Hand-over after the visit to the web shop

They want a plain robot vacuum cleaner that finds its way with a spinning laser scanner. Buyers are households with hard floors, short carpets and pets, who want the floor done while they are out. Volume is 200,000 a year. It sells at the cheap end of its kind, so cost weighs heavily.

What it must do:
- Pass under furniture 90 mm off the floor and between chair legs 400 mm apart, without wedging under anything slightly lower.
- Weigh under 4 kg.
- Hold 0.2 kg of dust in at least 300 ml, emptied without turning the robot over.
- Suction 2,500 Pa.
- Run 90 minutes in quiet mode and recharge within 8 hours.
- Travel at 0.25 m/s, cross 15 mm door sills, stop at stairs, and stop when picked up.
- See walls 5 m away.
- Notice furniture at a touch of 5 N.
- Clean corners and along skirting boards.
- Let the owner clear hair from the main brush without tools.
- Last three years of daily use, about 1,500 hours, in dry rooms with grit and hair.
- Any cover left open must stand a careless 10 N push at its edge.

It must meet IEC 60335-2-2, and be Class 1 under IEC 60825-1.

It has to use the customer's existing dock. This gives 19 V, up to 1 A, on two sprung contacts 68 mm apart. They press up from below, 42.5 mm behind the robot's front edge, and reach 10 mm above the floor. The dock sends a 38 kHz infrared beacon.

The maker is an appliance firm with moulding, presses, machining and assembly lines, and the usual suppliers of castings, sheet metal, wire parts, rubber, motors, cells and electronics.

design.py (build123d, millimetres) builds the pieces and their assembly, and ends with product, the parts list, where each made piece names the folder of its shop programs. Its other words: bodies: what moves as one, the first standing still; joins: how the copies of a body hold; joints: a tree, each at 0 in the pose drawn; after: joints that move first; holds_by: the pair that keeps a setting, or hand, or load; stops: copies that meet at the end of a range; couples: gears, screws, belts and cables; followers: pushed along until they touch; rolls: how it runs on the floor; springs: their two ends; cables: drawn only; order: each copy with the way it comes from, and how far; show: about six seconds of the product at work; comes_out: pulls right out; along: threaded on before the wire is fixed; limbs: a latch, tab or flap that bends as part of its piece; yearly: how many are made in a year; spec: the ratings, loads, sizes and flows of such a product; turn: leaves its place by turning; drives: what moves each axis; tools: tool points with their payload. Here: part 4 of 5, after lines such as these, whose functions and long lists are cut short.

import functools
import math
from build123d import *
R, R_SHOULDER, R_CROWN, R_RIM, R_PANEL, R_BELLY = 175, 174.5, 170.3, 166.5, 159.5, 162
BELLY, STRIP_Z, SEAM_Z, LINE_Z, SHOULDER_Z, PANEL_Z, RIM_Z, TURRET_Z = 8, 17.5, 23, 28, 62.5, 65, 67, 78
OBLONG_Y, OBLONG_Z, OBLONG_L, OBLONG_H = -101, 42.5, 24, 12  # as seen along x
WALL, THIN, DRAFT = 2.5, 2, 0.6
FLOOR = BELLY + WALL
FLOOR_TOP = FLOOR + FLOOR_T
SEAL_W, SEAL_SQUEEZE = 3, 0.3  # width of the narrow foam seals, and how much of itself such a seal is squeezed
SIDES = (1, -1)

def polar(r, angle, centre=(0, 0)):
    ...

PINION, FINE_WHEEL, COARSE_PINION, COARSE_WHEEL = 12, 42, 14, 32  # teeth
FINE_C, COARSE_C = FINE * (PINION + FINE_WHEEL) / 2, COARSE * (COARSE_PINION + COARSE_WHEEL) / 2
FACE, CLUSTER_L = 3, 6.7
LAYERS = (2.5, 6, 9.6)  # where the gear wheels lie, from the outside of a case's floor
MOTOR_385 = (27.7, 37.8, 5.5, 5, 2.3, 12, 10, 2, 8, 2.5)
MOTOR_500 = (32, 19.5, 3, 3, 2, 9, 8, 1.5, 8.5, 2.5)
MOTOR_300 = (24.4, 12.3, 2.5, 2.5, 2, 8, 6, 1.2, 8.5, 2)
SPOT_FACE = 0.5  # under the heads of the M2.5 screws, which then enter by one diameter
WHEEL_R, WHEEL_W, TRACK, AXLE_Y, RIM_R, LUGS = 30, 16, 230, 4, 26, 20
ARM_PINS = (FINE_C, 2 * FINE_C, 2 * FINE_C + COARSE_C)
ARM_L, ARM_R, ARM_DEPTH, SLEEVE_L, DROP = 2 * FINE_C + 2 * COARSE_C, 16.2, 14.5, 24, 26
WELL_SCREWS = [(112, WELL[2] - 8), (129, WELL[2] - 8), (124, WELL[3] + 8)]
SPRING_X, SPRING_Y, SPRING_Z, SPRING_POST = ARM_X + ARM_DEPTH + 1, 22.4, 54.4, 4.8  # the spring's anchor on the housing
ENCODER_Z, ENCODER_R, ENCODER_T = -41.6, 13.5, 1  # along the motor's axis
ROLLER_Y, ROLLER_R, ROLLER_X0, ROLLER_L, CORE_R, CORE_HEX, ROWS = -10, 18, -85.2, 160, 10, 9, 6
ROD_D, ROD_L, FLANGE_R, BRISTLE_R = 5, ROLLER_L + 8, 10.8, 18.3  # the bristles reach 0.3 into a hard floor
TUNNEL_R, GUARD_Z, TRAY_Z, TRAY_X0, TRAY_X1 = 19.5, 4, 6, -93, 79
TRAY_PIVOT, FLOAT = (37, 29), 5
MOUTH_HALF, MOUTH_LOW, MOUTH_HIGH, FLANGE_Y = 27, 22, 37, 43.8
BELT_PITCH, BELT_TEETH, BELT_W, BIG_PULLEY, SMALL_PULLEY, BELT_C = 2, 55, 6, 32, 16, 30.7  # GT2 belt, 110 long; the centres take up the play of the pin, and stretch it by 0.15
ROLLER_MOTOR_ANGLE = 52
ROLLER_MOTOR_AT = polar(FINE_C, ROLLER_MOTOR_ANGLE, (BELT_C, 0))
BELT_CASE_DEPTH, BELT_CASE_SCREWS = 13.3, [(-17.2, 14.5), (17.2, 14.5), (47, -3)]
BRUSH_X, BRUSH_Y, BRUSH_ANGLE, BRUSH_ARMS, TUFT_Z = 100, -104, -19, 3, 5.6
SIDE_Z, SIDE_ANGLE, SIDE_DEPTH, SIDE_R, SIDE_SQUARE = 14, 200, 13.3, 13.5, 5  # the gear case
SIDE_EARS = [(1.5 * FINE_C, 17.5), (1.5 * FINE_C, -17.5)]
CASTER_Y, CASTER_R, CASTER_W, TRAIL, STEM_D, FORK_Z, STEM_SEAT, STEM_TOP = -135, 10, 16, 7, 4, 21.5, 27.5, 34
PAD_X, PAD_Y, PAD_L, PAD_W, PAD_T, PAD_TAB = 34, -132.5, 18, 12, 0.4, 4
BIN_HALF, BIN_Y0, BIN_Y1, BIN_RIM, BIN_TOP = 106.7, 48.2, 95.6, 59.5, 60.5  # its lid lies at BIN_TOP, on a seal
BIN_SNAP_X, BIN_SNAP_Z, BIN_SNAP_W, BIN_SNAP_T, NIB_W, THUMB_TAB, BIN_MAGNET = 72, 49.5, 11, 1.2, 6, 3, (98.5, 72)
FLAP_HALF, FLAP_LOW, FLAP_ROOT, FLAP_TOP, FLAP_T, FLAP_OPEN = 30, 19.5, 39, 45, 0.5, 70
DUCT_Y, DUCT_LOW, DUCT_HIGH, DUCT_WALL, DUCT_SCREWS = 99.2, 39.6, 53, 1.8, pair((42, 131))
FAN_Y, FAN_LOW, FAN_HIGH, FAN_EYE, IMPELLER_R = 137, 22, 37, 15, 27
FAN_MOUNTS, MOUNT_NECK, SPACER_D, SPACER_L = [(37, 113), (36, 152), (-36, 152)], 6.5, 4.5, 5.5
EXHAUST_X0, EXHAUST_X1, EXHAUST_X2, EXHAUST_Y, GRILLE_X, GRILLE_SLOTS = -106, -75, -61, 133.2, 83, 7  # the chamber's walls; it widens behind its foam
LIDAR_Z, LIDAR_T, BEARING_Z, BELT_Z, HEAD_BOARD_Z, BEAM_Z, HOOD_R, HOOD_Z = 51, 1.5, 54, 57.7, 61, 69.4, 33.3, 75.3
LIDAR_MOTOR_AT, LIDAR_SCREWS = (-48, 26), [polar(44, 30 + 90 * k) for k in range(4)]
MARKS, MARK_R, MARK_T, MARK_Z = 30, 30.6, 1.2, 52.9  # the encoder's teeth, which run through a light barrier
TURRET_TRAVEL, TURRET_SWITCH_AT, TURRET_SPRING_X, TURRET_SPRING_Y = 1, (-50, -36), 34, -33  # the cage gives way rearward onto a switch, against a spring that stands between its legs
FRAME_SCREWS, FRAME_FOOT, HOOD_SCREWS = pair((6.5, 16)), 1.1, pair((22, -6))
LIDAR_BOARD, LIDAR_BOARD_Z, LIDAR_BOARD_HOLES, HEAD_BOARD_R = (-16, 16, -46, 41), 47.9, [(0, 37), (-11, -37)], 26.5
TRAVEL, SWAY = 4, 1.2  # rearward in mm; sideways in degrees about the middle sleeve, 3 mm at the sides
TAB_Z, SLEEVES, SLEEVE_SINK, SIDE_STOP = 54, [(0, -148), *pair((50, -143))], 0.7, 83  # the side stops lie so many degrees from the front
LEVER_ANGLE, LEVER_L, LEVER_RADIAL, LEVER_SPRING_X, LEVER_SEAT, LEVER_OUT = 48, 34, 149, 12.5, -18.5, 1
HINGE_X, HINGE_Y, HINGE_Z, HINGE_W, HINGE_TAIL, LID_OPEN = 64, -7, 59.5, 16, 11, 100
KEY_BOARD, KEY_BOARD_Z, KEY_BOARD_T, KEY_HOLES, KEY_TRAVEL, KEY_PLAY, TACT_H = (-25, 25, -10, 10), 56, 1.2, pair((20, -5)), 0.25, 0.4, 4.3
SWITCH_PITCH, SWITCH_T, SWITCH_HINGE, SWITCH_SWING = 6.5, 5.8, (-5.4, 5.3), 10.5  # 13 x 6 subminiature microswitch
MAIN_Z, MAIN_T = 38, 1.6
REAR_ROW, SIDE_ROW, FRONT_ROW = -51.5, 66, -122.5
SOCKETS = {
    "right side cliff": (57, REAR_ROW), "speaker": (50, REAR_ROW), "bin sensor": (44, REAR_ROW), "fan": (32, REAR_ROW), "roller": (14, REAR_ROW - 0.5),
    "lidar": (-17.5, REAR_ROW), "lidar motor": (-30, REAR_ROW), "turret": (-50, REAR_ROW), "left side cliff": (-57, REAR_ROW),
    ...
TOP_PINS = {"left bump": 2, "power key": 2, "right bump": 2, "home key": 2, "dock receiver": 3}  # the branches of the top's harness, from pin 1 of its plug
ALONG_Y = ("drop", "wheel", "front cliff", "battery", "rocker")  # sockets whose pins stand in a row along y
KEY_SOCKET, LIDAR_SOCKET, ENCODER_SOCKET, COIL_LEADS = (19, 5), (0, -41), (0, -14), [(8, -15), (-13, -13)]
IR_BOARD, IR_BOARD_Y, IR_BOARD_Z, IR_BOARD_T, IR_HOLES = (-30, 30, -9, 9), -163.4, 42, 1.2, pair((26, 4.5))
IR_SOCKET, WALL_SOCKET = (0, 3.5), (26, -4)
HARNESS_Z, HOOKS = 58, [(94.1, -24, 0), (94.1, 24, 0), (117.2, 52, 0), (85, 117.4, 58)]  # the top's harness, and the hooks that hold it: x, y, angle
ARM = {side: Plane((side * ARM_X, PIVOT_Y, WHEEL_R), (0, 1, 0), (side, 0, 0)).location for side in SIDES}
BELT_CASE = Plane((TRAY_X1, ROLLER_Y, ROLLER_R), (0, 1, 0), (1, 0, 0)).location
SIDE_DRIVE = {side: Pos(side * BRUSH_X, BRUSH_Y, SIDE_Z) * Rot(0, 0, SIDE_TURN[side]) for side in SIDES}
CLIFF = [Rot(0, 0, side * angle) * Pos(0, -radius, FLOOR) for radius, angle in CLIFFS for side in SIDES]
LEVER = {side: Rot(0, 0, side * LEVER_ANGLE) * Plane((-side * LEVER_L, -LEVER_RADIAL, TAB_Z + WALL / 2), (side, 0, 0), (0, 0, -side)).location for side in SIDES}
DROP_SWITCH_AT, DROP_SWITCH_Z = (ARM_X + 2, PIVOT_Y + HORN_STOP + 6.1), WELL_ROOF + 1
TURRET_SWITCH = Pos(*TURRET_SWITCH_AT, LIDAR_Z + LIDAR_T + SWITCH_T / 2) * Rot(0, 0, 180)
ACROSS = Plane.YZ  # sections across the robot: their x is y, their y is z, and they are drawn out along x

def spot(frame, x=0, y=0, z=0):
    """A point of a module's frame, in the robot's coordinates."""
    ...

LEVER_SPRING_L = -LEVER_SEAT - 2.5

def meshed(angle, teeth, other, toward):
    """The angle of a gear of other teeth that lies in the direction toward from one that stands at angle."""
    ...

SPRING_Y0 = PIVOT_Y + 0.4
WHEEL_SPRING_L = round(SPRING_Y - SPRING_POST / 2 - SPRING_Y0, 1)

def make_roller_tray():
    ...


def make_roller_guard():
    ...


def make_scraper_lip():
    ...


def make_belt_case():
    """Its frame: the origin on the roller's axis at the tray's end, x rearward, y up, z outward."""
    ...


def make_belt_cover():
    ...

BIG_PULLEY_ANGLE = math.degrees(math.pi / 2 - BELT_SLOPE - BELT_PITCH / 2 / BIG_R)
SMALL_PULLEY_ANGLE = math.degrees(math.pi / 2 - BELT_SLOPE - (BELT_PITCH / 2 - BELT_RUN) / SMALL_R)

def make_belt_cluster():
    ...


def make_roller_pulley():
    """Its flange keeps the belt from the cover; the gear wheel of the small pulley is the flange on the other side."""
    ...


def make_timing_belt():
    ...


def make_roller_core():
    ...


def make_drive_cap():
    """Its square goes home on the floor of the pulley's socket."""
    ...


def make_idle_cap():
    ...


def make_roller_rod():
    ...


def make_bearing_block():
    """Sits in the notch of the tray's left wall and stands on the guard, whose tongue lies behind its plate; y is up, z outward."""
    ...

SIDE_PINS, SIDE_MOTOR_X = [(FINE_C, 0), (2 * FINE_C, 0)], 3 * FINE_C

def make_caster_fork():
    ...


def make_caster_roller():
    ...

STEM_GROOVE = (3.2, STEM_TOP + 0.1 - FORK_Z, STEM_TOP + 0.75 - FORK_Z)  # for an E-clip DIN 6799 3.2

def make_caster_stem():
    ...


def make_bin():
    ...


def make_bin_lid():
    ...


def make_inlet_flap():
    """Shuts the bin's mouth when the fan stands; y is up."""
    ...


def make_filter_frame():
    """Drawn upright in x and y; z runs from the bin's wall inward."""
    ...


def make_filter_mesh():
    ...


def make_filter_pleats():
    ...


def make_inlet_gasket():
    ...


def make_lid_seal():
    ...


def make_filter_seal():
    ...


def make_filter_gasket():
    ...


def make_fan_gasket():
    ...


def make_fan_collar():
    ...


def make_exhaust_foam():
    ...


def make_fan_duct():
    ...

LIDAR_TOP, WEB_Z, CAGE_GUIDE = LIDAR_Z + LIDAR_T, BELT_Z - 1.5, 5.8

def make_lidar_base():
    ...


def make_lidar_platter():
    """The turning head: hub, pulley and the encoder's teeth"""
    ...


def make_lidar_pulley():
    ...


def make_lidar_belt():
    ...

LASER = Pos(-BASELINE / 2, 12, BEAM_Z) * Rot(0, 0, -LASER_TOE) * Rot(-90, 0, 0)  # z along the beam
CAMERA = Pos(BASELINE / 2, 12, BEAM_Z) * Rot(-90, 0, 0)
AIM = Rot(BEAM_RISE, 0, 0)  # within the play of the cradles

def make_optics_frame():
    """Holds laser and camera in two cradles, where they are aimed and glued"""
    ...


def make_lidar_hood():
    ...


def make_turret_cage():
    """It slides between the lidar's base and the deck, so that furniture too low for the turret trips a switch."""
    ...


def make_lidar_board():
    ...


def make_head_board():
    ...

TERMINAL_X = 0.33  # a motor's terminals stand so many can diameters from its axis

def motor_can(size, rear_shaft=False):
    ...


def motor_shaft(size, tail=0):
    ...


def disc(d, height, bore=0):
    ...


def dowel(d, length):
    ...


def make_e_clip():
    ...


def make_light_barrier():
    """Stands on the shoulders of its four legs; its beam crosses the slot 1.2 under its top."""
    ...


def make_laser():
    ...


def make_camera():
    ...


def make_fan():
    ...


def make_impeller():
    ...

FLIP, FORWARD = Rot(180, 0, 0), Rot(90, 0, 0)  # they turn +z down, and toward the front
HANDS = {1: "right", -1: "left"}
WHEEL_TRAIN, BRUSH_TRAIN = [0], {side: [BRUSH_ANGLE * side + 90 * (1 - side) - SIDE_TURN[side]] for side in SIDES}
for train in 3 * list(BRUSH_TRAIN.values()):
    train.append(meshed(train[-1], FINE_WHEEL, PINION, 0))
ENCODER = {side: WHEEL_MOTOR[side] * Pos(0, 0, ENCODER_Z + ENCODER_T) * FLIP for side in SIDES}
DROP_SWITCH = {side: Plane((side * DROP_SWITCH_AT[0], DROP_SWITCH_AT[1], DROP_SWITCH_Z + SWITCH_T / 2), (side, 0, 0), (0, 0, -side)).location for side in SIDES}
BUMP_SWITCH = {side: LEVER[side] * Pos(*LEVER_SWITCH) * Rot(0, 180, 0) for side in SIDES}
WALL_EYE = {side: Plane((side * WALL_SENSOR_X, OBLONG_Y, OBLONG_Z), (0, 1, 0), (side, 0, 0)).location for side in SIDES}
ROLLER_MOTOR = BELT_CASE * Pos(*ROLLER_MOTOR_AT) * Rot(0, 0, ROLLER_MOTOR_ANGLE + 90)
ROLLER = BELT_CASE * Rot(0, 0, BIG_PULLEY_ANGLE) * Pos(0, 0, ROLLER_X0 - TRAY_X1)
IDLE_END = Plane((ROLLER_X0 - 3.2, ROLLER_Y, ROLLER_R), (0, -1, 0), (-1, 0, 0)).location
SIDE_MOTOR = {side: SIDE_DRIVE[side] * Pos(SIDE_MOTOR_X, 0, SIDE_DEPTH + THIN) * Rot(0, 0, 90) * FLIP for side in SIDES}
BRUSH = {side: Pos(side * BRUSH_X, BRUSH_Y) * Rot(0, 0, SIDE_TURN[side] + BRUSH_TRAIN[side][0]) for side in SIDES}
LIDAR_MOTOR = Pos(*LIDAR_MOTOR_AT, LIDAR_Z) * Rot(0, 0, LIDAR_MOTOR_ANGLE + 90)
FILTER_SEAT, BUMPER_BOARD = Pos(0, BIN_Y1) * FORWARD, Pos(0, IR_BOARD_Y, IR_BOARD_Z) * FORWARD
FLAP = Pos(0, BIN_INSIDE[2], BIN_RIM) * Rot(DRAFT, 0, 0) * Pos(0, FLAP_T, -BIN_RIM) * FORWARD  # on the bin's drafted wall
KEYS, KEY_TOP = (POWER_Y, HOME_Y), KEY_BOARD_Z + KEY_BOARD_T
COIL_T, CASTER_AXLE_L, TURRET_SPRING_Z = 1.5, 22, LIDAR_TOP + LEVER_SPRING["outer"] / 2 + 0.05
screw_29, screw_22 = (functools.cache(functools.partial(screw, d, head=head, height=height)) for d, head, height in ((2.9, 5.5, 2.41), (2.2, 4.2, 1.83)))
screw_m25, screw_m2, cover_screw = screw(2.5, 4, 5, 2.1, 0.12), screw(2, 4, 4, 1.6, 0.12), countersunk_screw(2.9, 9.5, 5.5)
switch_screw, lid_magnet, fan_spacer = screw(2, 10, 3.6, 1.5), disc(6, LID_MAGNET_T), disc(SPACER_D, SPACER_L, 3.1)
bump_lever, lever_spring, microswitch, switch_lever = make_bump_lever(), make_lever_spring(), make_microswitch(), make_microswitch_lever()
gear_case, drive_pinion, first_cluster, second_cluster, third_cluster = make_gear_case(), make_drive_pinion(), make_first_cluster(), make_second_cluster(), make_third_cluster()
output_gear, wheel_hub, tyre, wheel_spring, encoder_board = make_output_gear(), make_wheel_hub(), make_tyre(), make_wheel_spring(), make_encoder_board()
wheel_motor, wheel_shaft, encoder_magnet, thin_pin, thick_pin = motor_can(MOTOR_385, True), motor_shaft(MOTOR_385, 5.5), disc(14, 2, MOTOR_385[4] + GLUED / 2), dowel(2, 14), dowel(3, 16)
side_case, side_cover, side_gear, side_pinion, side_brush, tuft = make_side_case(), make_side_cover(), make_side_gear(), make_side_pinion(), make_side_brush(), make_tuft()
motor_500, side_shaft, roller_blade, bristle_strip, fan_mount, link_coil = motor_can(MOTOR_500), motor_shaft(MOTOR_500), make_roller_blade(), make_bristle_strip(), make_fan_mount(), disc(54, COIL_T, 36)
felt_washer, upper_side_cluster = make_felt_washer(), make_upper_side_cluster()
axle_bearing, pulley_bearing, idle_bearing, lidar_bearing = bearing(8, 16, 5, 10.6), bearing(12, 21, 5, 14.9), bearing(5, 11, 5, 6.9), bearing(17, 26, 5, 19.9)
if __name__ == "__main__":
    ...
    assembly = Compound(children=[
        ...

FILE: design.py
        *[Pos(side * x, y, WHEEL_R + WALL) * screw_29(9.5) for side in SIDES for x, y in WELL_SCREWS],  # Housing screw
        *[Pos(side * SPRING_X, SPRING_Y0, SPRING_Z) * Rot(-90, 0, 0) * wheel_spring for side in SIDES],  # Wheel spring
        *[DROP_SWITCH[side] * microswitch for side in SIDES],  # Drop switch
        *[DROP_SWITCH[side] * switch_lever for side in SIDES],  # Drop switch lever
        *[Pos(*spot(DROP_SWITCH[side], -SWITCH_PITCH / 2, 0, -side * SWITCH_T / 2)) * switch_screw for side in SIDES],  # Drop switch screw

        Pos(0, CASTER_Y) * make_caster_fork(),  # Caster fork-1
        Pos(0, CASTER_Y, FORK_Z) * make_caster_stem(),  # Caster stem-1
        Pos(0, CASTER_Y, FORK_Z + STEM_GROOVE[1]) * make_e_clip(),  # Caster clip-1
        Pos(0, CASTER_Y + TRAIL, CASTER_R) * ACROSS.location * make_caster_roller(),  # Caster roller-1
        Pos(-CASTER_AXLE_L / 2, CASTER_Y + TRAIL, CASTER_R) * ACROSS.location * dowel(3, CASTER_AXLE_L),  # Caster axle-1

        Pos() * make_roller_tray(),  # Roller tray-1
        Pos() * make_roller_guard(),  # Roller guard-1
        Pos(ROLLER_X0, 7.3, GUARD_Z) * ACROSS.location * make_scraper_lip(),  # Scraper lip-1
        Pos(0, FLANGE_Y + 6) * FORWARD * make_inlet_gasket(),  # Inlet gasket-1
        BELT_CASE * make_belt_case(),  # Belt case-1
        BELT_CASE * make_belt_cover(),  # Belt cover-1
        *[BELT_CASE * Pos(x, y, BELT_CASE_DEPTH + THIN) * screw_29(22) for x, y in BELT_CASE_SCREWS[:2]],  # Belt case screw
        BELT_CASE * Pos(*BELT_CASE_SCREWS[2], BELT_CASE_DEPTH + THIN) * screw_29(9.5),  # Belt cover screw-1
        ROLLER_MOTOR * motor_can(MOTOR_385),  # Roller motor-1
        ROLLER_MOTOR * motor_shaft(MOTOR_385),  # Roller motor shaft-1
        *[ROLLER_MOTOR * Pos(end * MOTOR_385[8], 0, THIN - SPOT_FACE) * screw_m25 for end in SIDES],  # Roller motor screw
        BELT_CASE * Pos(*ROLLER_MOTOR_AT, LAYERS[0] - 0.2) * Rot(0, 0, meshed(SMALL_PULLEY_ANGLE, FINE_WHEEL, PINION, ROLLER_MOTOR_ANGLE)) * drive_pinion,  # Drive pinion-3
        BELT_CASE * Pos(BELT_C, 0) * thick_pin,  # Gear pin-5
        BELT_CASE * Pos(BELT_C, 0, LAYERS[0]) * Rot(0, 0, SMALL_PULLEY_ANGLE) * make_belt_cluster(),  # Belt cluster-1
        BELT_CASE * Pos(0, 0, LAYERS[1]) * make_timing_belt(),  # Timing belt-1
        BELT_CASE * Rot(0, 0, BIG_PULLEY_ANGLE) * make_roller_pulley(),  # Roller pulley-1
        BELT_CASE * Pos(0, 0, 0.5) * pulley_bearing[0],  # Pulley bearing inner-1
        BELT_CASE * Pos(0, 0, 0.5) * pulley_bearing[1],  # Pulley bearing outer-1
        ROLLER * make_roller_core(),  # Roller core-1
        *[ROLLER * Rot(0, 0, 360 * k / ROWS) * roller_blade for k in range(1, ROWS, 2)],  # Roller blade
        *[ROLLER * Rot(0, 0, 360 * k / ROWS) * bristle_strip for k in range(0, ROWS, 2)],  # Bristle strip
        ROLLER * Pos(0, 0, ROLLER_L - ROD_L) * make_roller_rod(),  # Roller rod-1
        ROLLER * Pos(0, 0, ROLLER_L) * make_drive_cap(),  # Drive cap-1
        ROLLER * FLIP * make_idle_cap(),  # Idle cap-1
        *[ROLLER * end * Pos(0, 0, THIN) * felt_washer for end in (FLIP, Pos(0, 0, ROLLER_L))],  # Felt washer
        IDLE_END * idle_bearing[0],  # Idle bearing inner-1
        IDLE_END * idle_bearing[1],  # Idle bearing outer-1
        IDLE_END * make_bearing_block(),  # Bearing block-1

        *[SIDE_DRIVE[side] * side_case for side in SIDES],  # Side case
        *[SIDE_DRIVE[side] * side_cover for side in SIDES],  # Side cover
        *[SIDE_DRIVE[side] * Pos(x, y, SIDE_DEPTH + THIN) * screw_29(13) for side in SIDES for x, y in SIDE_EARS],  # Side drive screw
        *[SIDE_MOTOR[side] * motor_500 for side in SIDES],  # Side motor
        *[SIDE_MOTOR[side] * side_shaft for side in SIDES],  # Side motor shaft
        *[SIDE_MOTOR[side] * Pos(end * MOTOR_500[8], 0, THIN - SPOT_FACE) * screw_m25 for side in SIDES for end in SIDES],  # Side motor screw
        *[SIDE_DRIVE[side] * Pos(SIDE_MOTOR_X, 0, SIDE_DEPTH - 0.5) * Rot(0, 0, BRUSH_TRAIN[side][3]) * FLIP * side_pinion for side in SIDES],  # Side pinion
        *[SIDE_DRIVE[side] * Pos(*pin) * thin_pin for side in SIDES for pin in SIDE_PINS],  # Side pin
        *[SIDE_DRIVE[side] * Pos(*SIDE_PINS[1], LAYERS[1] + CLUSTER_L - 0.2) * Rot(0, 0, BRUSH_TRAIN[side][2]) * FLIP * upper_side_cluster for side in SIDES],  # Upper side cluster
        *[SIDE_DRIVE[side] * Pos(*SIDE_PINS[0], LAYERS[1] + FACE) * Rot(0, 0, BRUSH_TRAIN[side][1]) * FLIP * first_cluster for side in SIDES],  # Lower side cluster
        *[BRUSH[side] * Pos(0, 0, SIDE_Z) * side_gear for side in SIDES],  # Side gear
        *[BRUSH[side] * side_brush for side in SIDES],  # Side brush
        *[BRUSH[side] * Rot(0, 0, 360 * k / BRUSH_ARMS) * tuft for side in SIDES for k in range(BRUSH_ARMS)],  # Tuft
        *[BRUSH[side] * Pos(0, 0, TUFT_Z + 0.3) * FLIP * screw_22(6.5) for side in SIDES],  # Brush screw

        Pos() * make_bin(),  # Bin-1
        Pos() * make_bin_lid(),  # Bin lid-1
        Pos(0, 0, BIN_TOP - 1.5) * make_lid_seal(),  # Lid seal-1
        Pos(BIN_MAGNET[0], BIN_MAGNET[1] + 1.5, BIN_TOP - 3) * FORWARD * disc(6, 3),  # Bin magnet-1
        FLAP * make_inlet_flap(),  # Inlet flap-1
        FILTER_SEAT * make_filter_seal(),  # Filter seal-1
        FILTER_SEAT * make_filter_frame(),  # Filter frame-1
        FILTER_SEAT * make_filter_mesh(),  # Filter mesh-1
        FILTER_SEAT * make_filter_pleats(),  # Filter pleats-1
        Pos() * make_fan_duct(),  # Fan duct-1
        *[Pos(x, y, DUCT_LOW + 1.8) * screw_29(9.5) for x, y in DUCT_SCREWS],  # Duct screw
        Pos(0, DUCT_Y) * FORWARD * make_filter_gasket(),  # Filter gasket-1
        Pos(0, FAN_Y, FAN_HIGH) * make_fan_gasket(),  # Fan gasket-1
        Pos(0, FAN_Y) * make_fan(),  # Fan-1
        Pos(0, FAN_Y) * make_impeller(),  # Impeller-1
        *[Pos(x, y, FAN_LOW) * fan_mount for x, y in FAN_MOUNTS],  # Fan mount
        *[Pos(x, y, FAN_LOW - 2) * fan_spacer for x, y in FAN_MOUNTS],  # Fan spacer
        *[Pos(x, y, FAN_LOW - 2 + SPACER_L) * screw_29(13) for x, y in FAN_MOUNTS],  # Fan screw
        Pos(EXHAUST_X1 - SEAL_W, 0) * ACROSS.location * make_fan_collar(),  # Fan collar-1
        Pos(0, EXHAUST_Y) * FORWARD * make_exhaust_foam(),  # Exhaust foam-1

        Pos() * make_lidar_base(),  # Lidar base-1
        Pos(0, 0, LIDAR_BOARD_Z) * make_lidar_board(),  # Lidar board-1
        Pos(0, -MARK_R, LIDAR_BOARD_Z + 1) * make_light_barrier(),  # Light barrier-1
        *[Pos(x, y, LIDAR_BOARD_Z) * FLIP * screw_22(6.5) for x, y in LIDAR_BOARD_HOLES],  # Lidar board screw
        LIDAR_MOTOR * motor_can(MOTOR_300),  # Lidar motor-1
        LIDAR_MOTOR * motor_shaft(MOTOR_300),  # Lidar motor shaft-1
        *[LIDAR_MOTOR * Pos(end * MOTOR_300[8], 0, LIDAR_T) * screw_m2 for end in SIDES],  # Lidar motor screw
        Pos(*LIDAR_MOTOR_AT) * make_lidar_pulley(),  # Lidar pulley-1
        Pos(0, 0, BELT_Z) * make_lidar_belt(),  # Lidar belt-1
        Pos(0, 0, BEARING_Z) * lidar_bearing[0],  # Lidar bearing inner-1
        Pos(0, 0, BEARING_Z) * lidar_bearing[1],  # Lidar bearing outer-1
        *[Pos(0, 0, z) * link_coil for z in (LIDAR_TOP, WEB_Z - COIL_T)],  # Power coil
        Pos() * make_lidar_platter(),  # Lidar platter-1
        Pos(0, 0, HEAD_BOARD_Z) * make_head_board(),  # Head board-1
        Pos() * make_optics_frame(),  # Optics frame-1
        *[Pos(x, y, HEAD_BOARD_Z + 1 + FRAME_FOOT) * screw_22(6.5) for x, y in FRAME_SCREWS],  # Optics screw
        LASER * AIM * make_laser(),  # Laser-1
        CAMERA * AIM * make_camera(),  # Camera-1
        Pos() * make_lidar_hood(),  # Lidar hood-1
        *[Pos(x, y, HOOD_Z - 2) * screw_22(6.5) for x, y in HOOD_SCREWS],  # Hood screw
        Pos() * make_turret_cage(),  # Turret cage-1
        Pos(TURRET_SPRING_X, TURRET_SPRING_Y, TURRET_SPRING_Z) * Rot(-90, 0, 0) * lever_spring,  # Turret spring-1
        TURRET_SWITCH * microswitch,  # Turret switch-1
        TURRET_SWITCH * switch_lever,  # Turret switch lever-1
        TURRET_SWITCH * Pos(SWITCH_PITCH / 2, 0, SWITCH_T / 2) * switch_screw,  # Turret switch screw-1
        *[Pos(x, y, LIDAR_TOP + THIN) * screw_29(9.5) for x, y in LIDAR_SCREWS],  # Lidar screw
    ])


# ================================================================ Product
UP, DOWN, AHEAD, BEHIND, RIGHT, LEFT = [0, 0, 1], [0, 0, -1], [0, -1, 0], [0, 1, 0], [1, 0, 0], [-1, 0, 0]
NUMBER = {1: 1, -1: 2}
SHELL, TOP, BLACK, WHITE, GREY = "#3d3d3f plastic", "#808083 plastic", "#1c1c1e plastic", "#e8e6df plastic", "#8c8e91 plastic"
POM, FOAM = "acetal (POM)", "#2a2a2c foam"
LOOM_Z, SIGNAL, MOTOR_WIRE, SUPPLY, WIRE_COLOURS = 54.5, 0.8, 1.2, 1.8, ("red", "black", "yellow", "white", "blue", "green", "orange", "brown", "grey", "purple")  # wires of AWG 28, 24 and 20
PITCHES = {SIGNAL: 1.5, MOTOR_WIRE: 2, SUPPLY: 3.96}  # of their plugs: JST ZH, PH and VH


def made(material, finish, *names, **more):
    return {name: {"folder": name.lower().replace(" ", "_"), "material": material, "finish": finish, **more} for name in names}


def bought(what, *names, **more):
    return {name: {"bought": what, **more} for name in names}


def motor(what, name, size, grams, shaft_grams):
    threads = [{"male": False, "d": size[9], "pitch": {2: 0.4, 2.5: 0.45}[size[9]], "from": [x, 0, 0], "to": [x, 0, -3]} for x in (size[8], -size[8])]
    return bought(what, name, material="steel", finish="zinc steel", grams=grams, threads=threads) | bought(what, f"{name} shaft", material="steel", finish="steel", grams=shaft_grams)


def every(name, count):
    return [f"{name}-{k + 1}" for k in range(count)]


def of(side, *names, each=1):
    """The copies of these pieces on one side."""
    return [f"{name}-{(NUMBER[side] - 1) * each + k + 1}" for name in names for k in range(each)]


def handed(side, name):
    return f"{HANDS[side].title()} {name}-1"


def joined(how, *names):
    """Joins the first of these copies to each of the others."""
    return [[names[0], other, how] for other in names[1:]]


def hinge(name, on, at, axis, **more):
    return {"name": name, "type": "hinge", "on": on, "moves": name, "at": list(at), "axis": list(axis), **more}


def mesh(follower, driver, teeth, driver_teeth, *between):
    return {"follows": follower, "drive": driver, "ratio": -driver_teeth / teeth, "between": list(between)}


def put(copies, way=None, travel=30, **more):
    return {"put": [copies] if isinstance(copies, str) else copies, **({"from": way, "travel": travel} if way else {}), **more}


def group(name, way, travel, *steps):
    return [{"group": name, "steps": list(steps)}, put(f"@{name}", way, travel)]


def lead(d, count, *corners, pins=None, ends=None, start="frame", end="frame"):
    """A bundle of wires of diameter d, along straight runs between corners; only the last point lies on the body end.
    The wires part for their own ends, if these are given, and for their pins, each that step from the next."""
    spread = 0.52 * d / math.sin(math.pi / count) if count > 1 else 0
    points = [Vector(corner) for corner in corners] + ([sum(map(Vector, ends), Vector()) / count] if ends else [])
    ways = [(b - a).normalized() for a, b in zip(points, points[1:])]
    first = pins.normalized() if pins else Plane((0, 0, 0), z_dir=ways[0]).x_dir
    asides = [(first * spread).rotate(Axis((0, 0, 0), ways[0]), 360 * k / count + 90 / count * (count > 2)) for k in range(count)]
    wires = []
    for k, aside in enumerate(sorted(asides, key=first.dot, reverse=True)):
        through = [[start, points[0] + (pins * ((count - 1) / 2 - k) if pins else aside), ways[0]]]
        for corner, way_in, way_out in zip(points[1:], ways, ways[1:]):
            angle = way_in.get_angle(way_out)
            reach = (3.2 * d + spread) * math.tan(math.radians(angle) / 2)
            through.append([start, corner - way_in * reach + aside, way_in])
            aside = aside.rotate(Axis((0, 0, 0), way_in.cross(way_out)), angle)
            through.append([start, corner + way_out * reach + aside, way_out])
        if end != start:
            del through[-2:]
        through.append([end, Vector(ends[k]) if ends else points[-1] + aside, ways[-1]])
        wires.append({"d": d, "finish": f"{WIRE_COLOURS[k]} plastic", "through": [[body, *([round(v, 3) for v in vector] for vector in rest)] for body, *rest in through]})
    return wires


def plugged(name, d, count, *corners, height=LOOM_Z, pitch=None, **more):
    """A lead that runs from the pins of its socket on the main board to a height, and on from there."""
    row = Vector(BEHIND if name.endswith(ALONG_Y) else RIGHT)
    return lead(d, count, (*SOCKETS[name], MAIN_Z + MAIN_T * (height > MAIN_Z)), (*SOCKETS[name], height), *corners, pins=row * (pitch or PITCHES[d]), **more)


def branch(name, height, back, *corners, **more):
    """A branch of the top's harness: up from its pins in the plug, back to its service loop, and on from there."""
    counts = list(TOP_PINS.values())
    before = sum(counts[: list(TOP_PINS).index(name)])
    x = SOCKETS["top"][0] + PITCHES[SIGNAL] * (before + (TOP_PINS[name] - sum(counts)) / 2)
    return lead(SIGNAL, TOP_PINS[name], (x, FRONT_ROW, MAIN_Z + MAIN_T), (x, FRONT_ROW, height), (x, back, height), *corners, pins=Vector(RIGHT) * PITCHES[SIGNAL], **more)


def under_deck(side):
    """The way of two branches through the hooks, side by side, round the bin's well to the rear."""
    (a, _, _), _, (c, _, _), _ = HOOKS
    d = 0.9 * side
    return [(x, y, HARNESS_Z) for x, y in ((32 + d, -84 - d), (a + d, -50 - d / 2), (a + d, 41 - d), (c + d, 41 - d), (c + d, 84), (112.2 + d, 100.4 + d / 2), (58.3 + d / 2, 134.1 + d))]


def brush_lead(side):
    """The side motor's two wires, each from its own pin to its own terminal."""
    px, py = SOCKETS[f"{HANDS[side]} brush"]
    ends = sorted(terminals(SIDE_MOTOR[side], MOTOR_500))
    return [{**lead(MOTOR_WIRE, 1, (px + dx, py, MAIN_Z + MAIN_T), (px + dx, py, height), (x, y, height), (x, y, z))[0], "finish": f"{colour} plastic"}
            for dx, height, colour, (x, y, z) in zip((-1, 1), (56, 57.5), WIRE_COLOURS, ends)]


def lane(side, k, x):
    """The k-th of the leads that run side by side over the roller bay, and then outward to x behind the wheel."""
    return (side * (80.5 + 2.8 * k), -29 - 1.2 * k, LOOM_Z), (side * (80.5 + 2.8 * k), 42 - 2.4 * k, LOOM_Z), (side * x, 42 - 2.4 * k, LOOM_Z)

def terminals(place, size):
    return [spot(place, end * TERMINAL_X * size[0], 0, -size[1] - size[3]) for end in SIDES]


def switch_terminals(place):
    return [spot(place, x, -5) for x in (-5.08, 0)]


def side_mechanisms(side):
    """All that stands once on each side: wheel module, side brush and bump lever."""
    hand, out, inward = HANDS[side], [side, 0, 0], [-side, 0, 0]
    arm, rotor, first, second, third, wheel = (f"{hand} {name}" for name in ("arm", "wheel rotor", "first gear", "second gear", "third gear", "wheel"))
    brush, lower, upper, brush_rotor = (f"{hand} {name}" for name in ("brush", "lower brush gear", "upper brush gear", "brush rotor"))
    lever, bump, drop = (f"{hand} {name}" for name in ("bump lever", "bump switch", "drop switch"))
    cover, housing = handed(side, "gear cover"), handed(side, "wheel housing")

    def one(name):
        return of(side, name)[0]

    def at(x, y, z):
        return side * x, y, z

    return {
        "bodies": {
            arm: [cover, *of(side, "Gear case", "Wheel motor", "Encoder board", "First pin", "Axle bearing outer"), *of(side, "Wheel motor screw", "Gear pin", each=2), *of(side, "Gear cover screw", each=4)],
            rotor: of(side, "Wheel motor shaft", "Drive pinion", "Encoder magnet"), first: of(side, "First cluster"), second: of(side, "Second cluster"), third: of(side, "Third cluster"),
            wheel: of(side, "Output gear", "Axle bearing inner", "Wheel hub", "Tyre", "Axle screw"),
            brush: of(side, "Side gear", "Side brush", "Brush screw") + of(side, "Tuft", each=BRUSH_ARMS),
            lower: of(side, "Lower side cluster"), upper: of(side, "Upper side cluster"), brush_rotor: of(side, "Side motor shaft", "Side pinion"),
            lever: of(side, "Bump lever"), bump: of(side, "Bump switch lever"), drop: of(side, "Drop switch lever"),
        },
        "joins": [
            *joined("press", *of(side, "Gear case", "First pin", "Axle bearing outer"), *of(side, "Gear pin", each=2)),
            *joined("press", cover, of(side, "Gear pin", each=2)[1]),
            *joined("press", *of(side, "Wheel motor shaft", "Drive pinion")),
            *joined("glue", *of(side, "Wheel motor shaft", "Encoder magnet")),
            *joined("press", *of(side, "Output gear", "Axle bearing inner")),
            *joined("solder", *of(side, "Encoder board", "Wheel motor")),
            *joined("overmould", *of(side, "Tyre", "Wheel hub")),
            *joined("press", one("Side case"), *of(side, "Side pin", each=2)),
            *joined("press", *of(side, "Side motor shaft", "Side pinion")),
            *joined("overmould", one("Side brush"), *of(side, "Tuft", each=BRUSH_ARMS)),
            *joined("glue", one("Oblong window"), "Bumper-1", one("Wall sensor")),
            *joined("weld", "Lid-1", one("Hinge arm")),
            *joined("stake", one("Charging pad"), "Chassis-1"),
        ],
        "joints": [
            hinge(arm, "frame", spot(ARM[side]), LEFT, range=[0, DROP], lifted=True),
            hinge(wheel, arm, spot(ARM[side], ARM_L), RIGHT),
            *[hinge(name, arm, spot(ARM[side], x), RIGHT) for name, x in zip((third, second, first, rotor), (*ARM_PINS[::-1], 0))],
            hinge(drop, "frame", spot(DROP_SWITCH[side], *SWITCH_HINGE), [0, 0, side], range=[0, SWITCH_SWING]),
            *[hinge(name, "frame", spot(SIDE_DRIVE[side], k * FINE_C), [0, 0, -side]) for k, name in enumerate((brush, lower, upper, brush_rotor))],
            hinge(lever, "frame", spot(LEVER[side]), [0, 0, side], range=[-LEVER_OUT, 5.5]),
            hinge(bump, "frame", spot(BUMP_SWITCH[side], *SWITCH_HINGE), [0, 0, -side], range=[0, SWITCH_SWING]),
        ],
        "stops": [{"joint": arm, "at": 0, "between": [one("Gear case"), housing]}, {"joint": arm, "at": DROP, "between": [cover, housing]}],
        "couples": [
            mesh(third, wheel, COARSE_PINION, COARSE_WHEEL, *of(side, "Third cluster", "Output gear")),
            mesh(second, third, COARSE_PINION, COARSE_WHEEL, *of(side, "Second cluster", "Third cluster")),
            mesh(first, second, PINION, FINE_WHEEL, *of(side, "First cluster", "Second cluster")),
            mesh(rotor, first, PINION, FINE_WHEEL, *of(side, "Drive pinion", "First cluster")),
            mesh(lower, brush, PINION, FINE_WHEEL, *of(side, "Lower side cluster", "Side gear")),
            mesh(upper, lower, PINION, FINE_WHEEL, *of(side, "Upper side cluster", "Lower side cluster")),
            mesh(brush_rotor, upper, PINION, FINE_WHEEL, *of(side, "Side pinion", "Upper side cluster")),
        ],
        "followers": [
            {"joint": lever, "between": [one("Bump lever"), "Bumper-1"], "toward": -1},
            {"joint": bump, "between": of(side, "Bump switch lever", "Bump lever"), "toward": -1},
            {"joint": drop, "between": [one("Drop switch lever"), cover], "toward": -1},
        ],
        "springs": [  # the wheel spring's hooks, in the horn's eye and round the housing's post, are not drawn
            {"copy": one("Wheel spring"), "from": [arm, at(SPRING_X, SPRING_Y0, SPRING_Z)], "to": ["frame", at(SPRING_X, SPRING_Y0 + WHEEL_SPRING_L, SPRING_Z)]},
            {"copy": one("Lever spring"), "from": ["frame", spot(LEVER[side], LEVER_SPRING_X, LEVER_SEAT)], "to": [lever, spot(LEVER[side], LEVER_SPRING_X, LEVER_SEAT + LEVER_SPRING_L)]},
        ],
        "drives": [
            {"joint": wheel, "by": of(side, "Wheel motor", "Wheel motor shaft"), "rated": 0.35, "peak": 1, "speed": 720},
            {"joint": brush, "by": of(side, "Side motor", "Side motor shaft"), "rated": 0.04, "peak": 0.2, "speed": 900},
        ],
        "cables": [
            *plugged(f"{hand} wheel", MOTOR_WIRE, 5, at(82, -90, 54), at(80, -91, WHEEL_R + 12), at(80, -84, WHEEL_R + 2), spot(ENCODER[side], *ENCODER_SOCKET, ENCODER_T + 2.4), height=54, end=arm),
            *plugged(f"{hand} drop", SIGNAL, 2, at(100, -30, 52), at(123.5, -30, DROP_SWITCH_Z + SWITCH_T / 2), height=52, ends=switch_terminals(DROP_SWITCH[side])),
            *branch(f"{hand} bump", 52, -94, at(40, -76, 53), at(74, -73, 55), spot(BUMP_SWITCH[side], -2.5, -20), ends=switch_terminals(BUMP_SWITCH[side])),
            *lead(SIGNAL, 3, *[spot(BUMPER_BOARD, side * x, WALL_SOCKET[1], -0.9) for x in (IR_BOARD[1] - 1, 46)], *[at(*polar(R - 5.5, angle - 90), OBLONG_Z - 2) for angle in (22, 33, 44)],
                  at(120, OBLONG_Y, OBLONG_Z), spot(WALL_EYE[side], 0, 0, -7), start="bumper", end="bumper"),  # the wall sensor's, taped inside the bumper
            *brush_lead(side),
            *plugged(f"{hand} front cliff", SIGNAL, 3, at(42, -131, 46), spot(CLIFF[NUMBER[side] - 1], 0, 0, 24), spot(CLIFF[NUMBER[side] - 1], 0, 0, 12), height=51),
            *plugged(f"{hand} side cliff", SIGNAL, 3, *lane(side, 3, 147), at(148, 0, 53), spot(CLIFF[NUMBER[side] + 1], 0, 0, 26), spot(CLIFF[NUMBER[side] + 1], 0, 0, 12)),
            *plugged(f"{hand} pad", MOTOR_WIRE, 1, at(PAD_X - 7.5, PAD_Y, 52), at(PAD_X - 7.5, PAD_Y, FLOOR + PAD_T), height=52),
        ],
        "order": [
            *group(f"{hand} wheel module", UP, 50,
                   put(one("Gear case")), put([one("First pin"), *of(side, "Gear pin", each=2)], out), put(of(side, "Axle bearing inner", "Axle bearing outer"), out),
                   *group(f"{hand} wheel motor", inward, 40, put(of(side, "Wheel motor", "Wheel motor shaft")), put(one("Drive pinion"), out), put(one("Encoder board"), inward), put(one("Encoder magnet"), inward)),
                   put(of(side, "Wheel motor screw", each=2), out), *[put(copy, out) for copy in (*of(side, "Output gear", "First cluster", "Second cluster", "Third cluster"), cover)],
                   put(of(side, "Gear cover screw", each=4), out),
                   *group(f"{hand} road wheel", inward, 20, put(one("Wheel hub")), put(one("Tyre"), in_place="poured")),  # it is overmoulded
                   put(one("Axle screw"), inward)),
            put(housing, UP, 40), put(of(side, "Housing screw", each=3), UP), put(of(side, "Drop switch", "Drop switch lever"), UP), put(one("Drop switch screw"), UP), put(one("Wheel spring"), UP),
            *group(f"{hand} side gearing", UP, 50, put(one("Side case")), put(of(side, "Side pin", each=2), UP), *[put(copy, UP) for copy in of(side, "Side gear", "Lower side cluster", "Upper side cluster")]),
            *group(f"{hand} side motor", UP, 40,
                   put(of(side, "Side motor", "Side motor shaft")), put(one("Side pinion"), DOWN), put(one("Side cover"), DOWN), put(of(side, "Side motor screw", each=2), DOWN)),
            put(of(side, "Side drive screw", each=2), UP),
        ],
    }


def on_both_sides(key):
    return [entry for side in SIDES for entry in side_mechanisms(side)[key]]


product = {
    "name": "Lidar robot vacuum cleaner",
    "yearly": 200000,
    "pieces": {
        **made("PC-ABS V0", SHELL, "Chassis", "Bottom cover"),
        **made("PC-ABS", SHELL, "Upper housing", "Bumper", "Bumper strip"),
        **made("PC-ABS", TOP, "Front panel", "Lid", "Power button", "Home button"),
        **made("ABS", "chrome", "Ring half", "Power bezel", "Home bezel"),
        **made("PC", "#2c2c2e plastic", "Front window", "Knob"),
        **made("PC", "#58595b plastic", "Oblong window"),
        **made("PC", "#2038ff plastic", "Light guide"),
        **made("PC", "clear", "Bin", "Bin lid"),
        **made("PC-ABS", "#707073 plastic", "Turret cage"),
        **made("PC-ABS", "#a02820 plastic", "Lidar hood"),
        **made("PC-ABS", BLACK, "Hinge arm"),
        **made("ABS", BLACK, "Right wheel housing", "Left wheel housing", "Roller tray", "Fan duct", "Beacon baffle"),
        **made("ABS", GREY, "Roller guard", "Roller core", "Filter frame"),
        **made("PA6-GF30", BLACK, "Gear case", "Right gear cover", "Left gear cover", "Belt case", "Belt cover", "Lidar base", "Lidar platter", "Optics frame"),
        **made("PA6-GF30", GREY, "Wheel hub"),
        **made("PA6", BLACK, "Caster fork"),
        **made("PA6", WHITE, "Second cluster", "Output gear", "Drive pinion", "Upper side cluster", "Side gear", "Drive cap"),
        **made(POM, WHITE, "First cluster", "Third cluster", "Side pinion", "Belt cluster", "Roller pulley", "Lidar pulley", "Idle cap", "Bearing block", "Sleeve", "Bump lever", "Caster roller"),
        **made(POM, BLACK, "Side case", "Side cover"),
        **made(POM, WHITE, "Lower side cluster", folder="first_cluster"),
        **made("TPU", "black rubber", "Tyre"),
        **made("TPU", "#a4a4a2 rubber", "Side brush"),
        **made("TPU", "#c8501e rubber", "Roller blade"),
        **made("rubber EPDM", "black rubber", "Scraper lip", "Inlet flap"),
        **made("foam", FOAM, "Inlet gasket", "Lid seal", "Filter seal", "Filter gasket", "Fan gasket", "Fan collar", "Exhaust foam", "Battery pad"),
        **made("felt", "grey felt", "Felt washer"),
        **made("brass C260", "nickel", "Charging pad", set=True),
        **made("cold-heading steel C10C", "zinc steel", "Caster stem"),
        **made("stainless steel 304", "stainless steel", "Roller rod"),
        **made("spring steel", "steel", "Wheel spring", "Lever spring"),
        **made("spring steel", "steel", "Turret spring", folder="lever_spring"),
        **made("FR4", "green", "Main board", "Key board", "Bumper board", "Encoder board", "Lidar board", "Head board"),

        **bought("TAPPING 2.9x9.5", "Board screw", "Column screw", "Sleeve screw", "Axle screw", "Housing screw", "Belt cover screw", "Duct screw", "Lidar screw"),
        **bought("TAPPING 2.9x13", "Side drive screw", "Fan screw"),
        **bought("TAPPING 2.9x22", "Belt case screw"),
        **bought("TAPPING 2.2x6.5", "Panel screw", "Key screw", "Strip screw", "Bumper board screw", "Brush screw", "Optics screw", "Hood screw", "Lidar board screw"),
        **bought("TAPPING 2.2x9.5", "Gear cover screw"),
        **bought("countersunk tapping screw ISO 7050 2.9 x 9.5", "Cover screw", material="steel", finish="blackened steel", grams=0.4, threads=[{"male": True, "d": 2.9, "pitch": -1.1, "from": [0, 0, -1.3], "to": [0, 0, -9.5]}]),
        **bought("pan-head thread-forming screw for plastics 2 x 10", "Bump switch screw", "Drop switch screw", "Turret switch screw", material="steel", finish="zinc steel", grams=0.25, threads=[{"male": True, "d": 2, "pitch": -0.9, "from": [0, 0, 0], "to": [0, 0, -10]}]),
        **bought("ISO7045 M2.5x4", "Wheel motor screw", "Roller motor screw", "Side motor screw"),  # the motors' screws come with a patch of thread locker;
        **bought("ISO7045 M2x4", "Lidar motor screw"),  # all others form their own thread in plastics, which locks them
        **bought("ISO2338 2x14", "First pin", "Side pin"),
        **bought("ISO2338 3x16", "Gear pin"),
        **bought("ISO2338 3x22", "Caster axle"),
        **bought("steel spacer sleeve 4.5 x 3.1 x 5.5", "Fan spacer", material="steel", finish="zinc steel", grams=0.36),
        **bought("DIN6799 3.2", "Caster clip"),
        **bought("BEARING 688", "Axle bearing inner", "Axle bearing outer"),
        **bought("BEARING 6801", "Pulley bearing inner", "Pulley bearing outer"),
        **bought("BEARING 685", "Idle bearing inner", "Idle bearing outer"),
        **bought("BEARING 6803", "Lidar bearing inner", "Lidar bearing outer"),
        **bought("MAGNET 6x3", "Bin magnet"),
        **bought("MAGNET 6x1.5", "Lid magnet"),
        **bought("SWITCH rocker", "Rocker switch"),
        **motor("brushed DC motor 385 with rear shaft, 12 V, 9500 rpm, knurled for its pinion", "Wheel motor", MOTOR_385, 75.2, 1.9),
        **motor("small brushed DC motor 385, 12 V, 9500 rpm, knurled for its pinion", "Roller motor", MOTOR_385, 75.2, 0.48),
        **motor("flat brushed DC motor 500, 12 V, 7000 rpm, knurled for its pinion", "Side motor", MOTOR_500, 45, 0.28),
        **motor("small brushed DC motor 300, 6 V, 5000 rpm, knurled for its pulley", "Lidar motor", MOTOR_300, 21.6, 0.25),
        **bought("brushless suction motor with blower fan and driver, 14.4 V 30 W, 20000 rpm, 2500 Pa", "Fan", material="PBT-GF30", finish=BLACK, grams=115),
        **bought("brushless suction motor with blower fan and driver, 14.4 V 30 W, 20000 rpm, 2500 Pa", "Impeller", material="PBT-GF30", finish=WHITE, grams=25),
        **bought("rubber damping grommet for a 6.5 mm hole, 8.8 x 4.5 x 5.5", "Fan mount", material="rubber", finish="black rubber", grams=0.25),
        **bought("lithium-ion battery pack 4 x 18650, 14.4 V 2600 mAh, with protection board and thermistor", "Battery", material="steel", finish="#2a62b8 plastic", grams=210),
        **bought("timing belt round-tooth 2 mm, 6 wide, endless, 110 long, 55 teeth", "Timing belt", material="rubber", finish="black rubber", grams=1, flexible=True),
        **bought("round drive belt 1.5 mm, endless, 220 long", "Lidar belt", material="polyurethane", finish="black rubber", grams=0.5, flexible=True),  # stretched by 6%
        **bought("lever microswitch 12.8 x 6.5 x 5.8, 1 A, 0.4 N", "Bump switch", "Drop switch", "Turret switch", material="PBT-GF30", finish=BLACK, grams=0.6),
        **bought("lever microswitch 12.8 x 6.5 x 5.8, 1 A, 0.4 N", "Bump switch lever", "Drop switch lever", "Turret switch lever", material="stainless steel 304", finish="steel", grams=0.1),
        **bought("tactile switch 6 x 6 x 4.3, SMD, 1.6 N", "Key switch", material="PA6", finish=BLACK, grams=0.2),
        **bought("tactile switch 6 x 6 x 4.3, SMD, 1.6 N", "Key plunger", material="PA6", finish=BLACK, grams=0.02),
        **bought("infrared reflective cliff sensor, 3.3 V, 20 mA", "Cliff sensor", material="PC", finish=BLACK, grams=2.5),
        **bought("infrared reflective wall sensor, 3.3 V, 20 mA", "Wall sensor", material="PC", finish=BLACK, grams=0.8),
        **bought("infrared receiver 38 kHz, 3.3 V, in a holder", "Dock receiver", material="PC", finish=BLACK, grams=0.5),
        **bought("slotted photo-interrupter 6.4 x 4.2 x 5.4, gap 3, 20 mA", "Light barrier", material="PC", finish=BLACK, grams=0.2),
        **bought("reed sensor, flat case, normally open", "Bin sensor", material="ABS", finish=BLACK, grams=0.8),
        **bought("voice loudspeaker 28 x 5, 8 ohm, 1 W", "Speaker", material="steel", finish="zinc steel", grams=6),
        **bought("laser module 6 x 14, 785 nm, 3 mW, 3.3 V", "Laser", material="brass", finish="brass", grams=2),
        **bought("line camera module with M8 lens, 3.3 V", "Camera", material="PC", finish=BLACK, grams=2),
        **bought("flat air coil 54 x 36 x 1.5, 24 uH", "Power coil", material="copper", finish="copper", grams=9),
        **bought("magnet ring 14 x 2.3 x 2, bonded ferrite, 8 poles", "Encoder magnet", material="ferrite", finish=BLACK, grams=1.1),
        **bought("nylon bristle tuft 42 long, heat-set to droop by 8", "Tuft", material="nylon bristle", finish="#d9d9d6 plastic", grams=0.15, flexible=True),
        **bought("nylon bristle strip 160 x 12.2, T-foot", "Bristle strip", material="nylon bristle", finish="#d9d9d6 plastic", grams=2.5, flexible=True),
        **bought("pleated filter paper E11, 120 x 26 x 8", "Filter pleats", material="paper", finish="white paper", grams=4),
        **bought("nylon filter mesh 0.3", "Filter mesh", material="fabric", finish="white fabric", grams=0.4),
    },
    "bodies": {
        "frame": ["Chassis-1"],
        **side_mechanisms(1)["bodies"], **side_mechanisms(-1)["bodies"],
        "caster": ["Caster fork-1", "Caster stem-1", "Caster clip-1", "Caster axle-1"],
        "caster roller": ["Caster roller-1"],
        "tray": ["Roller tray-1", "Roller guard-1", "Scraper lip-1", "Inlet gasket-1", "Belt case-1", "Belt cover-1", *every("Belt case screw", 2), "Belt cover screw-1", "Roller motor-1", *every("Roller motor screw", 2),
                 "Gear pin-5", "Timing belt-1", "Pulley bearing outer-1", "Idle bearing outer-1", "Bearing block-1"],
        "roller": ["Roller core-1", "Roller rod-1", *every("Roller blade", 3), *every("Bristle strip", 3), "Drive cap-1", "Idle cap-1", *every("Felt washer", 2), "Idle bearing inner-1", "Roller pulley-1", "Pulley bearing inner-1"],
        "belt gear": ["Belt cluster-1"],
        "roller rotor": ["Roller motor shaft-1", "Drive pinion-3"],
        "fan": ["Impeller-1"],
        "lidar": ["Lidar platter-1", "Lidar bearing outer-1", "Power coil-2", "Head board-1", "Optics frame-1", *every("Optics screw", 2), "Laser-1", "Camera-1", "Lidar hood-1", *every("Hood screw", 2)],
        "lidar rotor": ["Lidar motor shaft-1", "Lidar pulley-1"],
        "turret": ["Turret cage-1"],
        "turret switch": ["Turret switch lever-1"],
        "bumper": ["Bumper-1", "Bumper strip-1", *every("Strip screw", 6), "Front window-1", "Bumper board-1", "Beacon baffle-1", *every("Bumper board screw", 2), *every("Oblong window", 2), *every("Wall sensor", 2)],
        "lid": ["Lid-1", *every("Hinge arm", 2), "Ring half-2", "Home bezel-1", "Lid magnet-2"],
        "bin": ["Bin-1", "Bin lid-1", "Lid seal-1", "Bin magnet-1", "Inlet flap-1", "Filter seal-1", "Filter frame-1", "Filter mesh-1", "Filter pleats-1"],
        "power button": ["Power button-1", "Key plunger-1"],
        "home button": ["Home button-1", "Key plunger-2"],
    },
    "joins": [  # shafts, rod and stem are knurled; dowels, bearing rings and the caps in the roller's core are push fits that their neighbours shut in
        *on_both_sides("joins"),
        *joined("glue", "Chassis-1", "Speaker-1", "Battery pad-1", "Exhaust foam-1", "Bin sensor-1"),
        *joined("glue", "Front panel-1", "Ring half-1", "Power bezel-1"),
        *joined("glue", "Lid-1", "Ring half-2", "Home bezel-1", "Lid magnet-2"),
        *joined("glue", "Upper housing-1", "Knob-1", "Lid magnet-1"),
        *joined("glue", "Knob-1", "Dock receiver-1"),
        *joined("snap", "Rocker switch-1", "Chassis-1"),
        *joined("solder", "Key board-1", "Key switch-1"),
        *joined("solder", "Key board-2", "Key switch-2"),
        *joined("glue", "Bumper-1", "Front window-1"),
        *joined("glue", "Bumper board-1", "Beacon baffle-1"),
        *joined("press", "Caster fork-1", "Caster stem-1"),
        *joined("snap", "Caster axle-1", "Caster fork-1"),
        *joined("snap", "Caster clip-1", "Caster stem-1"),
        *joined("snap", "Roller guard-1", "Roller tray-1"),
        *joined("glue", "Roller guard-1", "Scraper lip-1"),
        *joined("glue", "Roller tray-1", "Inlet gasket-1"),
        *joined("press", "Belt case-1", "Gear pin-5", "Pulley bearing outer-1"),
        *joined("press", "Belt cover-1", "Gear pin-5"),
        *joined("press", "Roller motor shaft-1", "Drive pinion-3"),
        *joined("press", "Roller pulley-1", "Pulley bearing inner-1"),
        *joined("press", "Roller core-1", "Drive cap-1", "Idle cap-1"),
        *joined("glue", "Roller core-1", *every("Roller blade", 3)),
        *joined("glue", "Drive cap-1", "Felt washer-2"),
        *joined("press", "Roller rod-1", "Drive cap-1", "Idle cap-1", "Idle bearing inner-1"),
        *joined("press", "Bearing block-1", "Idle bearing outer-1"),
        *joined("snap", "Bin lid-1", "Bin-1"),
        *joined("glue", "Bin lid-1", "Lid seal-1", "Bin magnet-1"),
        *joined("glue", "Bin-1", "Inlet flap-1"),
        *joined("press", "Bin-1", "Filter seal-1"),  # a push fit on foam, which the user pulls out
        *joined("glue", "Filter frame-1", "Filter seal-1", "Filter mesh-1", "Filter pleats-1"),
        *joined("glue", "Fan duct-1", "Filter gasket-1"),
        *joined("glue", "Fan-1", "Fan gasket-1", "Fan collar-1"),
        *joined("solder", "Lidar board-1", "Light barrier-1"),
        *joined("glue", "Lidar base-1", "Lidar bearing inner-1", "Power coil-1"),
        *joined("glue", "Lidar platter-1", "Lidar bearing outer-1", "Power coil-2"),
        *joined("glue", "Optics frame-1", "Laser-1", "Camera-1"),
        *joined("press", "Lidar motor shaft-1", "Lidar pulley-1"),
    ],
    "joints": [
        *on_both_sides("joints"),
        hinge("caster", "frame", (0, CASTER_Y, STEM_SEAT), UP),
        hinge("caster roller", "caster", (0, CASTER_Y + TRAIL, CASTER_R), RIGHT),
        hinge("tray", "frame", (0, *TRAY_PIVOT), LEFT, range=[0, FLOAT]),
        hinge("roller", "tray", spot(BELT_CASE), RIGHT),
        hinge("belt gear", "tray", spot(BELT_CASE, BELT_C), RIGHT),
        hinge("roller rotor", "tray", spot(ROLLER_MOTOR), RIGHT),
        hinge("fan", "frame", (0, FAN_Y, FAN_LOW), DOWN),
        hinge("lidar", "frame", (0, 0, BEARING_Z), UP),
        hinge("lidar rotor", "frame", spot(LIDAR_MOTOR), UP),
        {"name": "turret", "type": "slide", "on": "frame", "moves": "turret", "at": [0, 0, LIDAR_TOP], "axis": BEHIND, "range": [0, TURRET_TRAVEL]},
        hinge("turret switch", "frame", spot(TURRET_SWITCH, *SWITCH_HINGE), DOWN, range=[0, SWITCH_SWING]),
        # The bumper's turn ends where its strip meets the side pads of the chassis.
        {"name": "bumper", "type": "turn-slide", "on": "frame", "moves": "bumper", "at": [*SLEEVES[0], TAB_Z], "axis": BEHIND, "about": UP, "range": {"slide": [0, TRAVEL], "turn": [-SWAY, SWAY]}},
        hinge("lid", "frame", (0, HINGE_Y, HINGE_Z), RIGHT, range=[0, LID_OPEN], holds_by="hand"),  # two magnets hold it shut, and open it rests past centre
        {"name": "bin", "type": "slide", "on": "frame", "moves": "bin", "at": [0, (BIN_Y0 + BIN_Y1) / 2, FLOOR_TOP], "axis": UP, "range": [0, 60], "comes_out": True, "holds_by": "hand", "after": {"lid": LID_OPEN}},
        *[{"name": name, "type": "slide", "on": "frame", "moves": name, "at": [0, y, PANEL_Z], "axis": DOWN, "range": [0, KEY_TRAVEL]} for name, y in zip(("power button", "home button"), KEYS)],
    ],
    "stops": [
        *on_both_sides("stops"),
        {"joint": "tray", "at": 0, "between": ["Roller tray-1", "Bottom cover-1"]},
        {"joint": "tray", "at": FLOAT, "between": ["Roller tray-1", "Chassis-1"]},
        {"joint": "bumper.slide", "at": TRAVEL, "between": ["Bumper-1", "Sleeve-1"]},
        {"joint": "lid", "at": 0, "between": ["Lid-1", "Upper housing-1"]},
        {"joint": "lid", "at": LID_OPEN, "between": ["Hinge arm-1", "Chassis-1"]},
        *[{"joint": "turret", "at": end, "between": ["Turret cage-1", "Lidar base-1"]} for end in (0, TURRET_TRAVEL)],
    ],
    "couples": [
        *on_both_sides("couples"),
        {"follows": "belt gear", "drive": "roller", "between": ["Belt cluster-1", "Roller pulley-1"], "belt": "Timing belt-1"},
        mesh("roller rotor", "belt gear", PINION, FINE_WHEEL, "Drive pinion-3", "Belt cluster-1"),
        {"follows": "lidar rotor", "drive": "lidar", "between": ["Lidar pulley-1", "Lidar platter-1"], "belt": "Lidar belt-1"},
    ],
    "limbs": [{"name": "flap", "of": "Inlet flap-1", "box": [[-FLAP_HALF - 1, FLAP_LOW - 1, -1], [FLAP_HALF + 1, FLAP_ROOT, 1]], "at": spot(FLAP, 0, FLAP_ROOT), "axis": RIGHT, "range": [0, FLAP_OPEN]}],  # the air lifts it
    "followers": [*on_both_sides("followers"), {"joint": "turret switch", "between": ["Turret switch lever-1", "Turret cage-1"], "toward": -1}],
    "springs": [
        *on_both_sides("springs"),
        {"copy": "Turret spring-1", "from": ["frame", [TURRET_SPRING_X, TURRET_SPRING_Y + LEVER_SPRING_L, TURRET_SPRING_Z]], "to": ["turret", [TURRET_SPRING_X, TURRET_SPRING_Y, TURRET_SPRING_Z]]},
    ],
    "rolls": {"along": AHEAD, "wheels": [["right wheel", "Tyre-1"], ["left wheel", "Tyre-2"], ["caster roller", "Caster roller-1"]]},
    "drives": [
        *on_both_sides("drives"),
        {"joint": "roller", "by": ["Roller motor-1", "Roller motor shaft-1"], "rated": 0.045, "peak": 0.14, "speed": 7200},
        {"joint": "fan", "by": ["Fan-1", "Impeller-1"], "rated": 0.012, "peak": 0.02, "speed": 120000},
        {"joint": "lidar", "by": ["Lidar motor-1", "Lidar motor shaft-1"], "rated": 0.0025, "peak": 0.012, "speed": 2160},
    ],
    "tools": [{"on": "Bin-1", "at": [0, (BIN_Y0 + BIN_Y1) / 2, 30], "payload_kg": 0.2}],
